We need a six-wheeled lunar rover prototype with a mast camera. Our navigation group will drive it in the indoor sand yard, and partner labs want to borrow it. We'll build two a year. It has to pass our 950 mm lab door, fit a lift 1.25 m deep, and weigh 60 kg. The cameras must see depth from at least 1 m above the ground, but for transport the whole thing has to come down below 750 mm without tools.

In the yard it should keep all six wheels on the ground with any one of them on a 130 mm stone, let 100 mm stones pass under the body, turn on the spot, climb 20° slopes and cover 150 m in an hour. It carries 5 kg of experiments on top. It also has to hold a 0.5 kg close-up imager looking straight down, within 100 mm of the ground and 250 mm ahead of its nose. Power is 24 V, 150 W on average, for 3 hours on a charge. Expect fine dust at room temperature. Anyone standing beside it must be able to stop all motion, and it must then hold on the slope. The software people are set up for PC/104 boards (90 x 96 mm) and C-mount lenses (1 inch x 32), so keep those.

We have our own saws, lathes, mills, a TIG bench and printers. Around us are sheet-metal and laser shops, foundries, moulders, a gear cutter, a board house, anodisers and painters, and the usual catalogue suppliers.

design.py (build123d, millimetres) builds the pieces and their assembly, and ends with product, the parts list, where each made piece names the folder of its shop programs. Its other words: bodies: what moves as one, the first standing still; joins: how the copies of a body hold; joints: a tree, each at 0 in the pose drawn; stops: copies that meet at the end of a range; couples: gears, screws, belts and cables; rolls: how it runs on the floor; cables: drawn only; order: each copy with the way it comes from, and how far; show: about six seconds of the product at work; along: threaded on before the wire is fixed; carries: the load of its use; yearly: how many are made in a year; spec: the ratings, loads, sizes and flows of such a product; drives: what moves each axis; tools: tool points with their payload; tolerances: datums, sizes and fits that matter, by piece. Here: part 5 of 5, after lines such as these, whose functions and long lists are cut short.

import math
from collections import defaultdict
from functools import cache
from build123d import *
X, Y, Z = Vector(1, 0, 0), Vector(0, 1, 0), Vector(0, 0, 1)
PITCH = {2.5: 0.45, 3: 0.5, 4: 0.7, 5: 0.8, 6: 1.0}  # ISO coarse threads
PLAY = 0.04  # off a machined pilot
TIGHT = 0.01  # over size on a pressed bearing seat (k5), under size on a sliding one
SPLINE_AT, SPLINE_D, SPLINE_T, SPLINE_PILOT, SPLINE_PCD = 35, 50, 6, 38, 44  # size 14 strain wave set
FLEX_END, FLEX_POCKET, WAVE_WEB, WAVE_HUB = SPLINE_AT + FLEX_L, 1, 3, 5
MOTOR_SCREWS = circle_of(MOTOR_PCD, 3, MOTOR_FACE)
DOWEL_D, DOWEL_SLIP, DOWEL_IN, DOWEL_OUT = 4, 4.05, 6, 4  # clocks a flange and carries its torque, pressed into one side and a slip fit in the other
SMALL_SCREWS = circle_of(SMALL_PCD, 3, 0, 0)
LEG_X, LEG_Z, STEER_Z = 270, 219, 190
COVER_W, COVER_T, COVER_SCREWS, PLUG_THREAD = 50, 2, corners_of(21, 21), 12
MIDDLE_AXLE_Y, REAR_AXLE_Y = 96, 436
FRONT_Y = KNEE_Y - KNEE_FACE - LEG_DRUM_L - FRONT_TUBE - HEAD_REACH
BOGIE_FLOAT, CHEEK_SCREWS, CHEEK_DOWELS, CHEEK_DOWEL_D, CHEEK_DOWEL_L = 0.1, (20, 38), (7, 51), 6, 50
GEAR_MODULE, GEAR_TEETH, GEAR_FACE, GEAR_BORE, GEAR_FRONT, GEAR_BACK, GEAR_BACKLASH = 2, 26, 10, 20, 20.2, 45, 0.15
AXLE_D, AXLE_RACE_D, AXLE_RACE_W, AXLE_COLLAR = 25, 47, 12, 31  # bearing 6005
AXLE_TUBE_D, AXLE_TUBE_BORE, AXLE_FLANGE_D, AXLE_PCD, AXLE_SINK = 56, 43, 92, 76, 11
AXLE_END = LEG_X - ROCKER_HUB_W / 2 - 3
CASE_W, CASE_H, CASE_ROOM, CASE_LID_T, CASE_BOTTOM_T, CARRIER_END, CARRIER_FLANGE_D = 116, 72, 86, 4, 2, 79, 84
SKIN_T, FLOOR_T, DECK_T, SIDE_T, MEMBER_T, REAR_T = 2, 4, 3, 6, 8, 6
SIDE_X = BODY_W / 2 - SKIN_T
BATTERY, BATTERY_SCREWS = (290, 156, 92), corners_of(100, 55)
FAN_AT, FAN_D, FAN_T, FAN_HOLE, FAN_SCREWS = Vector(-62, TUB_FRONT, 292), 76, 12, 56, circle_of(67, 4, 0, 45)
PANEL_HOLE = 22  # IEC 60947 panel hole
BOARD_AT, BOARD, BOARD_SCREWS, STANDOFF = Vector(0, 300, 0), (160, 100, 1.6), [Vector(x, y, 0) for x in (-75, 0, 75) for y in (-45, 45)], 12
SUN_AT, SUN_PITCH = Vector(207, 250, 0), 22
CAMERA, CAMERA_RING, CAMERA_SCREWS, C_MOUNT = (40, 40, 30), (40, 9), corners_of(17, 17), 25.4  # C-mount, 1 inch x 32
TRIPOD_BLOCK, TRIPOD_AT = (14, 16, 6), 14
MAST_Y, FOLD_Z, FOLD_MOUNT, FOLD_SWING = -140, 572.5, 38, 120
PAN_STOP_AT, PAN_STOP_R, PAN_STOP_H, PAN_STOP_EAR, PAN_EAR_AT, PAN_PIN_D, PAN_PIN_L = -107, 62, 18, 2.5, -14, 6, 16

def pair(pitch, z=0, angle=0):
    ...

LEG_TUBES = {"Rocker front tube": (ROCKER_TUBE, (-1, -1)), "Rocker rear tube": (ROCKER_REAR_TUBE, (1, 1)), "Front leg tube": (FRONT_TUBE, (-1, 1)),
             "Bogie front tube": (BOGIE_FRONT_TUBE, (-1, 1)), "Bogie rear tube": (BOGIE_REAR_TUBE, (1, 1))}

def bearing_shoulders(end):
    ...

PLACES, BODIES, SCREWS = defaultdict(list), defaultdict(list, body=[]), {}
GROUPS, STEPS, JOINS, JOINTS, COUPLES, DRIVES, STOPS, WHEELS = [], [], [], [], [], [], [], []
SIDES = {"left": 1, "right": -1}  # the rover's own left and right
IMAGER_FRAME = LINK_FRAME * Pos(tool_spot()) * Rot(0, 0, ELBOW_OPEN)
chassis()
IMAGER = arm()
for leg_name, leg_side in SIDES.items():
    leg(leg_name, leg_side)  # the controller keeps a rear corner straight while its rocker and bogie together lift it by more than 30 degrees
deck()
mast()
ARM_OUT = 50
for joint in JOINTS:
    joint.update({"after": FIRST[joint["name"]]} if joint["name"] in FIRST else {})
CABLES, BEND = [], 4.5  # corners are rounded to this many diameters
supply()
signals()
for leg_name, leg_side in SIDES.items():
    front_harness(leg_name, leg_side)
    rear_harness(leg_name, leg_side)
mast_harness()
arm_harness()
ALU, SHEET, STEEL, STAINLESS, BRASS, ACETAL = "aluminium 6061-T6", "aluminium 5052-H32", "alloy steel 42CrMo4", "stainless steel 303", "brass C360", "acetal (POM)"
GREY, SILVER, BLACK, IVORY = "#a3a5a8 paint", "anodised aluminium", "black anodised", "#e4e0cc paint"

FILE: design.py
MADE = [
    (ALU, BLACK, ["Wheel", "Wheel hub", "Seal plate", "Stop plate", "Axle block", "Leg head", "Leg drum", "Leg knee", "Rocker hub", "Bogie hub", "Bogie cheek", "Middle bracket", "Tube plug",
                  *LEG_TUBES, "Axle tube", "Pan hub", "Pan stop"]),
    (ALU, GREY, ["Steering housing", "Axle box", "Side plate", "Rear plate", "Floor", "Deck", "Deck cover", "Mast base", "Arm rest"]),
    (ALU, "#77787b paint", ["Head tube", "Head cap", "Camera bar", "Bar foot"]),
    (SHEET, GREY, ["Nose panel", "Belly tub"]),
    (ALU, IVORY, ["Box cover"]),
    (ALU, "white paint", ["Payload plate"]),
    (ALU, SILVER, ["Drive sleeve", "Race spacer", "Arm hub", "Fold hub", "Differential case", "Case lid", "Case bottom", "Pinion carrier", "Cross member", "Tie bar", "Mast rest", "Mast column", "Column rib",
                   "Fold ring", "Mast knuckle", "Pan post", "Pan spacer", "Pan adapter", "Mast foot", "Mast tube", "Mast collar", "Yoke", "Head arm", "Arm post", "Arm backing", "Arm foot", "Shoulder bracket",
                   "Arm drum", "Drum cap", "Guard ring", "Upper arm tube", "Forearm root", "Forearm tube", "Wrist nose", "Wrist hub", "Tool link"]),
    (STEEL, "blackened steel", ["Half shaft", "Gear washer", "Rocker washer", "Bogie washer"]),
    (STAINLESS, "stainless steel", ["Pinion shaft", "Bogie pin"]),  # non-magnetic round the sensors' magnets
    (BRASS, "brass", ["Tripod block", "Tie block"]),
    (ACETAL, "black plastic", ["Fold band", "Pan band"]),
    ("FR4", "green plastic", ["Power board"]),
]


def threads(spots, way, d, depth, pitch=None, male=False):
    return [{"male": male, "d": d, "pitch": pitch or PITCH[d], "from": list(Vector(s)), "to": list(Vector(s) + way * depth)} for s in spots]


def bought(name, grams, finish, material="steel", thread=()):
    return {"bought": name, "grams": grams, "finish": finish, "material": material, **({"threads": list(thread)} if thread else {})}


def end_play(tube, shaft, flange_at, end):
    """The lengths that set a gear shaft's end play: from the tube's flange to its bearing shoulders, and from the shaft's collar to the gear's shoulder."""
    return {tube: {"datums": [[0, AXLE_TUBE_D / 2 + 2, flange_at], [0, (AXLE_TUBE_D - PLAY) / 2, flange_at - 2]],
                   "features": [{"at": [0, AXLE_RACE_D / 2 - 1, z], "place": 0.05} for z in bearing_shoulders(end)]},
            shaft: {"datums": [[0, AXLE_COLLAR / 2 - 1, end], [0, (AXLE_D - TIGHT) / 2, end - 2]],
                    "features": [{"at": [0, GEAR_BORE / 2 + 1, GEAR_BACK], "place": 0.05}]}}


def gearmotor(kind, name, grams):
    return {f"{kind} gearmotor": bought(name, grams, "#c9c8c2 paint", thread=threads(MOTOR_SCREWS, -Z, 3, 6)),
            f"{kind} gearmotor shaft": bought(name, 5, "steel", thread=threads([Z * (SPLINE_AT + SPLINE_T - WAVE_WEB)], -Z, 3, 7))}


ORIGIN = [Vector()]
WAVE_SET = "strain wave gear component set CSG-14-100, size 14, 100:1"
SMALL_MOTOR = "geared DC motor 24 V 2.5 W, 16 mm, 5000 rpm, with multi-turn absolute encoder, planetary 10:1 and size 8 strain wave head 100:1, 2 N m, 4 at peak"
POTENTIOMETER = "servo potentiometer 10 kOhm, 28 mm"
PANEL_THREAD = threads(ORIGIN, -Z, PANEL_HOLE, 16, 1.5, True)
LENS_THREAD = threads(ORIGIN, -Z, C_MOUNT, 4, 0.794, True)
STANDARDS = {"Cap": "ISO4762", "Button": "ISO7380", "Sunk": "ISO10642", "Set": "ISO4026"}
BOUGHT = {
    **gearmotor("Wheel", "geared DC motor 24 V 20 W, 26 mm, 5000 rpm, planetary 10:1, 0.28 N m at the output, 0.5 at peak, with multi-turn absolute encoder, suppression capacitors and power-off brake 0.02 N m", 290),
    **gearmotor("Joint", "geared DC motor 24 V 10 W, 26 mm, 5000 rpm, planetary 20:1, 0.28 N m at the output, 0.5 at peak, with multi-turn absolute encoder, suppression capacitors and power-off brake 0.01 N m", 240),
    "Small gearmotor": bought(SMALL_MOTOR, 110, "stainless steel", thread=threads(SMALL_SCREWS, -Z, 2.5, 6)),
    "Small gearmotor shaft": bought(SMALL_MOTOR, 8, "steel"),
    "Potentiometer": bought(POTENTIOMETER, 22, "aluminium", "aluminium", threads(SMALL_SCREWS, -Z, 2.5, 6)),
    "Potentiometer shaft": bought(POTENTIOMETER, 9, "steel"),
    "Wave generator": bought(WAVE_SET, 30, "steel"), "Circular spline": bought(WAVE_SET, 42, "steel"), "Flexspline": bought(WAVE_SET, 18, "steel"),
    "Inner ring 6810": bought("deep groove ball bearing 6810-2RS, 50 x 65 x 7", 20, "steel"), "Outer ring 6810": bought("deep groove ball bearing 6810-2RS, 50 x 65 x 7", 32, "steel"),
    "Inner ring 6005": bought("deep groove ball bearing 6005-2RS, 25 x 47 x 12", 26, "steel"), "Outer ring 6005": bought("deep groove ball bearing 6005-2RS, 25 x 47 x 12", 54, "steel"),
    "Inner ring 6002": bought("deep groove ball bearing 6002-2RS, 15 x 32 x 9", 9, "steel"), "Outer ring 6002": bought("deep groove ball bearing 6002-2RS, 15 x 32 x 9", 21, "steel"),
    **{f"{ring} ring 686": {"bought": "BEARING 686"} for ring in ("Inner", "Outer")},
    "Lip seal": bought("rotary lip seal G 45 x 52 x 4", 3, "black rubber", "rubber NBR"),
    "Mitre gear": bought("mitre bevel gear, module 2, 26 teeth, case-hardened, bore 20 with keyway", 190, "steel"),
    "Gear key": bought("parallel key DIN 6885 A 6 x 6 x 16", 4, "steel"), "Rocker key": bought("parallel key DIN 6885 A 8 x 7 x 25", 10, "steel"),
    "Rocker stop pin": bought("hardened dowel pin ISO 8734, 8 m6 x 45", 18, "steel"), "Bogie stop pin": {"bought": "ISO2338 6x36"},
    "Sensor magnet": bought("diametrically magnetised NdFeB disc magnet 6 x 3", 0.6, "nickel", "NdFeB"),
    "Fold stop pin": bought("hardened dowel pin ISO 8734, 8 m6 x 60", 24, "steel"), "Pan stop pin": {"bought": f"ISO2338 {PAN_PIN_D}x{PAN_PIN_L}"},
    "Cheek dowel": {"bought": f"ISO2338 {CHEEK_DOWEL_D}x{CHEEK_DOWEL_L}"}, "Dowel pin": {"bought": f"ISO2338 {DOWEL_D}x{DOWEL_IN + DOWEL_OUT}"},
    "Standoff": {"bought": f"STANDOFF M3x{STANDOFF}"}, "Plug nut": {"bought": "ISO4035 M12x1.5"}, "Antenna nut": {"bought": "ISO4035 M6"}, "Fuse holder nut": {"bought": "ISO4032 M4"},
    "Rivet nut": bought("blind rivet nut M3, flat head, grip 0.5 to 2", 0.4, "aluminium", "aluminium", threads(ORIGIN, -Z, 3, 9)),
    "Panel nut": bought("panel nut M22 x 1.5", 8, "nickel", "brass", threads(ORIGIN, Z, PANEL_HOLE, 5, 1.5)),
    "Spacer": bought("spacer sleeve 3.4 x 8 x 8", 1, "black plastic", "PA6"),
    "Angle sensor": bought("magnetic absolute angle encoder 5 V, 12 bit", 18, "black plastic", "PA6"),
    "Motor plug": bought("keyed right-angle plug on M12 bulkhead socket, 12 pins of 1.5 A", 30, "#2b2b2b plastic", "PA6", threads(ORIGIN, Z, PLUG_THREAD, 10, 1.5, True)),
    "Harness junction": bought("harness junction with two 37-way micro-D plugs and four keyed 12-way plugs, 3 A a pin", 40, "#ddd6bb plastic", "PA6"),
    **{piece: bought(f"snap bush for a 16 mm hole in {t} mm plate", 1, "black plastic", "PA6") for piece, t in (("Floor bush", FLOOR_T), ("Deck bush", DECK_T))},
    "Cable boot": bought("cable grommet for a 16 mm hole", 6, "black rubber", "rubber EPDM"),
    "Grommet": bought("slit cable grommet for a 14 mm hole", 0.7, "black rubber", "rubber EPDM"),
    "Cable clip": bought("P-clip for 15 mm bundles", 2, "black plastic", "PA6"),
    "Push clip": bought("push-mount cable clip for a 6.5 mm hole and 8 mm cable", 1, "black plastic", "PA6"),
    "Tie mount": bought("self-adhesive cable tie mount 18 x 18", 0.7, "#ddd6bb plastic", "PA6"),
    "Servo controller": bought("six-axis DC servo controller 24 V, 5 A peak an axis with a current limit for each, logic supply of its own, encoder inputs, brake outputs, CAN", 330, "#1f6b3a plastic", "FR4"),
    "Computer": bought("PC/104 computer stack 5 V 15 W with CAN, I/O and camera boards", 520, "#1f6b3a plastic", "FR4"),
    "Converter": bought("isolated DC/DC converter 24 V to 12 V and 5 V, 60 W", 190, "aluminium", "aluminium"),
    "Radio": bought("radio modem 2.4 GHz 12 V 3 W with two coaxial antenna leads", 110, "#3a4a66 paint", "aluminium"),
    "Contactor": bought("DC contactor 24 V coil 3 W, 50 A", 180, "black plastic", "PA6"),
    "Fuse holder": bought("two-way fuse holder with keyed plugs and blade fuses 30 A and 5 A, 32 V", 45, "black plastic", "PA6"),
    "Inertial unit": bought("inertial measurement unit 5 V 0.5 W", 55, "#d9731a paint", "aluminium"),
    "Battery": bought("LiFePO4 battery pack 24 V 25 Ah with protection board and thermistor", 6000, "#24364f plastic", "ABS", threads(BATTERY_SCREWS, Z, 5, 13)),
    "Fan": bought("round-frame fan 12 V 1.5 W, 76 x 12 mm, with filter guard", 45, "#26262a plastic", "PBT-GF30", threads(FAN_SCREWS, Z, 3, 9)),
    "Stop button": bought("latching emergency stop button 22 mm, 24 V 3 A", 45, "#c8201a plastic", "PA6", PANEL_THREAD),
    "Main switch": bought("battery main switch 22 mm, 32 V 40 A", 50, "black plastic", "PA6", PANEL_THREAD),
    "Charging socket": bought("keyed charging socket 22 mm with shrouded contacts, 29 V 5 A", 30, "nickel", "brass", PANEL_THREAD),
    "Camera": bought("C-mount camera 1024 x 768, 12 V 2 W", 90, "#1d1b1a paint", "aluminium",
                     [*threads(CAMERA_SCREWS, -Z, 2.5, 8), *threads([(0, CAMERA[1] / 2, -TRIPOD_AT)], -Y, 3, 6), *threads([Z * CAMERA_RING[1]], -Z, C_MOUNT, 7, 0.794)]),
    "Head lens": bought("C-mount lens 12 mm", 35, "#101012 paint", "aluminium", LENS_THREAD), "Bar lens": bought("C-mount lens 5 mm", 85, "#101012 paint", "aluminium", LENS_THREAD),
    "Antenna": bought("whip antenna 2.4 GHz", 18, "#ddd6bb plastic", "ABS", threads(ORIGIN, -Z, 6, 8, male=True)),
    "Hinged antenna": bought("hinged whip antenna 2.4 GHz", 18, "#ddd6bb plastic", "ABS", threads(ORIGIN, -Z, 6, 8, male=True)),
    "Sun sensor": bought("sun sensor 5 V 0.2 W", 110, "#d6cdb0 paint", "aluminium", threads(pair(SUN_PITCH, 0, 90), Z, 3, 9)),
    "Stow switch": bought("diffuse photoelectric switch 12 V, 100 mm range", 35, "white plastic", "PBT-GF30"),
    "Tilt switch": bought("inductive proximity switch 12 V, 26 x 12 x 8, 4 mm range", 8, "black plastic", "PBT-GF30"),
    "Arm buffer": bought("rubber buffer 15 x 10 with M4 stud", 5, "black rubber", "rubber NR", threads(ORIGIN, -Z, 4, 6, male=True)),
    **{piece: {"bought": f"{STANDARDS[kind]} M{m}x{length}"} for piece, (kind, m, length) in SCREWS.items()},
}
# Each corner wheel's axle points at the middle of the middle axle
TURN_ON_THE_SPOT = {f"{name} {end} steering": round(side * math.degrees(math.atan((y - MIDDLE_AXLE_Y) / LEG_X)))
                    for name, side in SIDES.items() for end, y in (("front", FRONT_Y), ("rear", REAR_AXLE_Y))}

product = {
    "name": "Six-wheeled lunar rover prototype with mast camera",
    "yearly": 2,
    "pieces": {**{piece: {"folder": piece.lower().replace(" ", "_"), "material": material, "finish": finish} for material, finish, pieces in MADE for piece in pieces}, **BOUGHT},
    "bodies": dict(BODIES),
    "joins": JOINS,
    "joints": JOINTS,
    "stops": STOPS,
    "couples": COUPLES,
    "drives": DRIVES,
    "rolls": {"along": [0, -1, 0], "wheels": WHEELS},
    "tools": [{"on": IMAGER, "at": list(IMAGER_FRAME.position), "payload_kg": 0.5}],
    "carries": [{"on": ["Deck-1"], "newtons": 50}],
    "tolerances": {**end_play("Axle tube", "Half shaft", SIDE_X, AXLE_END), **end_play("Pinion carrier", "Pinion shaft", CASE_W / 2 + MEMBER_T, CARRIER_END)},
    # Rails. Battery 24 V 25 Ah, with a 30 A fuse for the main switch and the power board and a 5 A fuse for the charging socket (4 A charger), both at its terminals.
    # Behind the contactor, which any of the three stop buttons or the computer's watchdog opens: 24 V motor rail, a 10 A fuse and a 1.5 mm2 pair for each controller.
    # The rail is precharged through 22 Ohm before the contactor can close; after a stop it stays dead until the operator has the computer precharge it again,
    # and the computer reads its voltage, which shows a welded contact. Behind a 5 A fuse: the converter, 5 V 6 A for computer, sensors and the controllers' logic,
    # 12 V 2.5 A for cameras, switches, radio and fan.
    # Drivers, each with its encoder input and brake output; the brakes close when the motor rail is cut. At 0.04 N m/A the current limits give the drives' peaks:
    #   wheels and pan 1.1 A (20 N m), steering, fold and arm joints 0.85 A (30 N m), tilt and wrist 0.15 A (3 N m); after 5 s they fall to 0.55, 0.4 and 0.1 A, the rated torques
    #   left rear and right rear controller: middle wheel, rear wheel, rear steering and the bogie's angle sensor, by the rear trunk and junction of that rocker
    #   left front controller: front wheel and steering by the front trunk; arm base, shoulder, elbow and wrist by the arm's trunk and the junction on its post
    #   right front controller: front wheel and steering by the front trunk; fold, pan, tilt, tilt potentiometer and tilt switch by the mast's trunk and the junction on its knuckle
    # Computer: CAN and logic supply to the four controllers in a chain; Ethernet to the radio; a lead each to the inertial unit, both pinions' angle sensors,
    # sun sensor, stow switch and both low cameras, to the knuckle's junction for the head's cameras, and to the post's junction for the imager.
    "cables": CABLES,
    "order": [*GROUPS, *STEPS],
    "show": [
        {"move": {"roll": 300}, "seconds": 1.2},
        {"move": {"head pan": -70, "head tilt": -20, "arm base": ARM_OUT}, "seconds": 1},
        {"move": {"head pan": 0, "head tilt": 40, "shoulder": 30, "elbow": 95}, "seconds": 1},
        {"move": {"shoulder": -45, "elbow": 198, "wrist": -90}, "seconds": 1},
        {"move": {**TURN_ON_THE_SPOT, "shoulder": 20, "elbow": 150, "head pan": 90, "head tilt": 0}, "seconds": 1},
        {"move": {"mast fold": FOLD_SWING}, "seconds": 1.2},
    ],
    "spec": {"grams": 60000, "volts": 24, "watts": 150, "run_hours": 3},
}
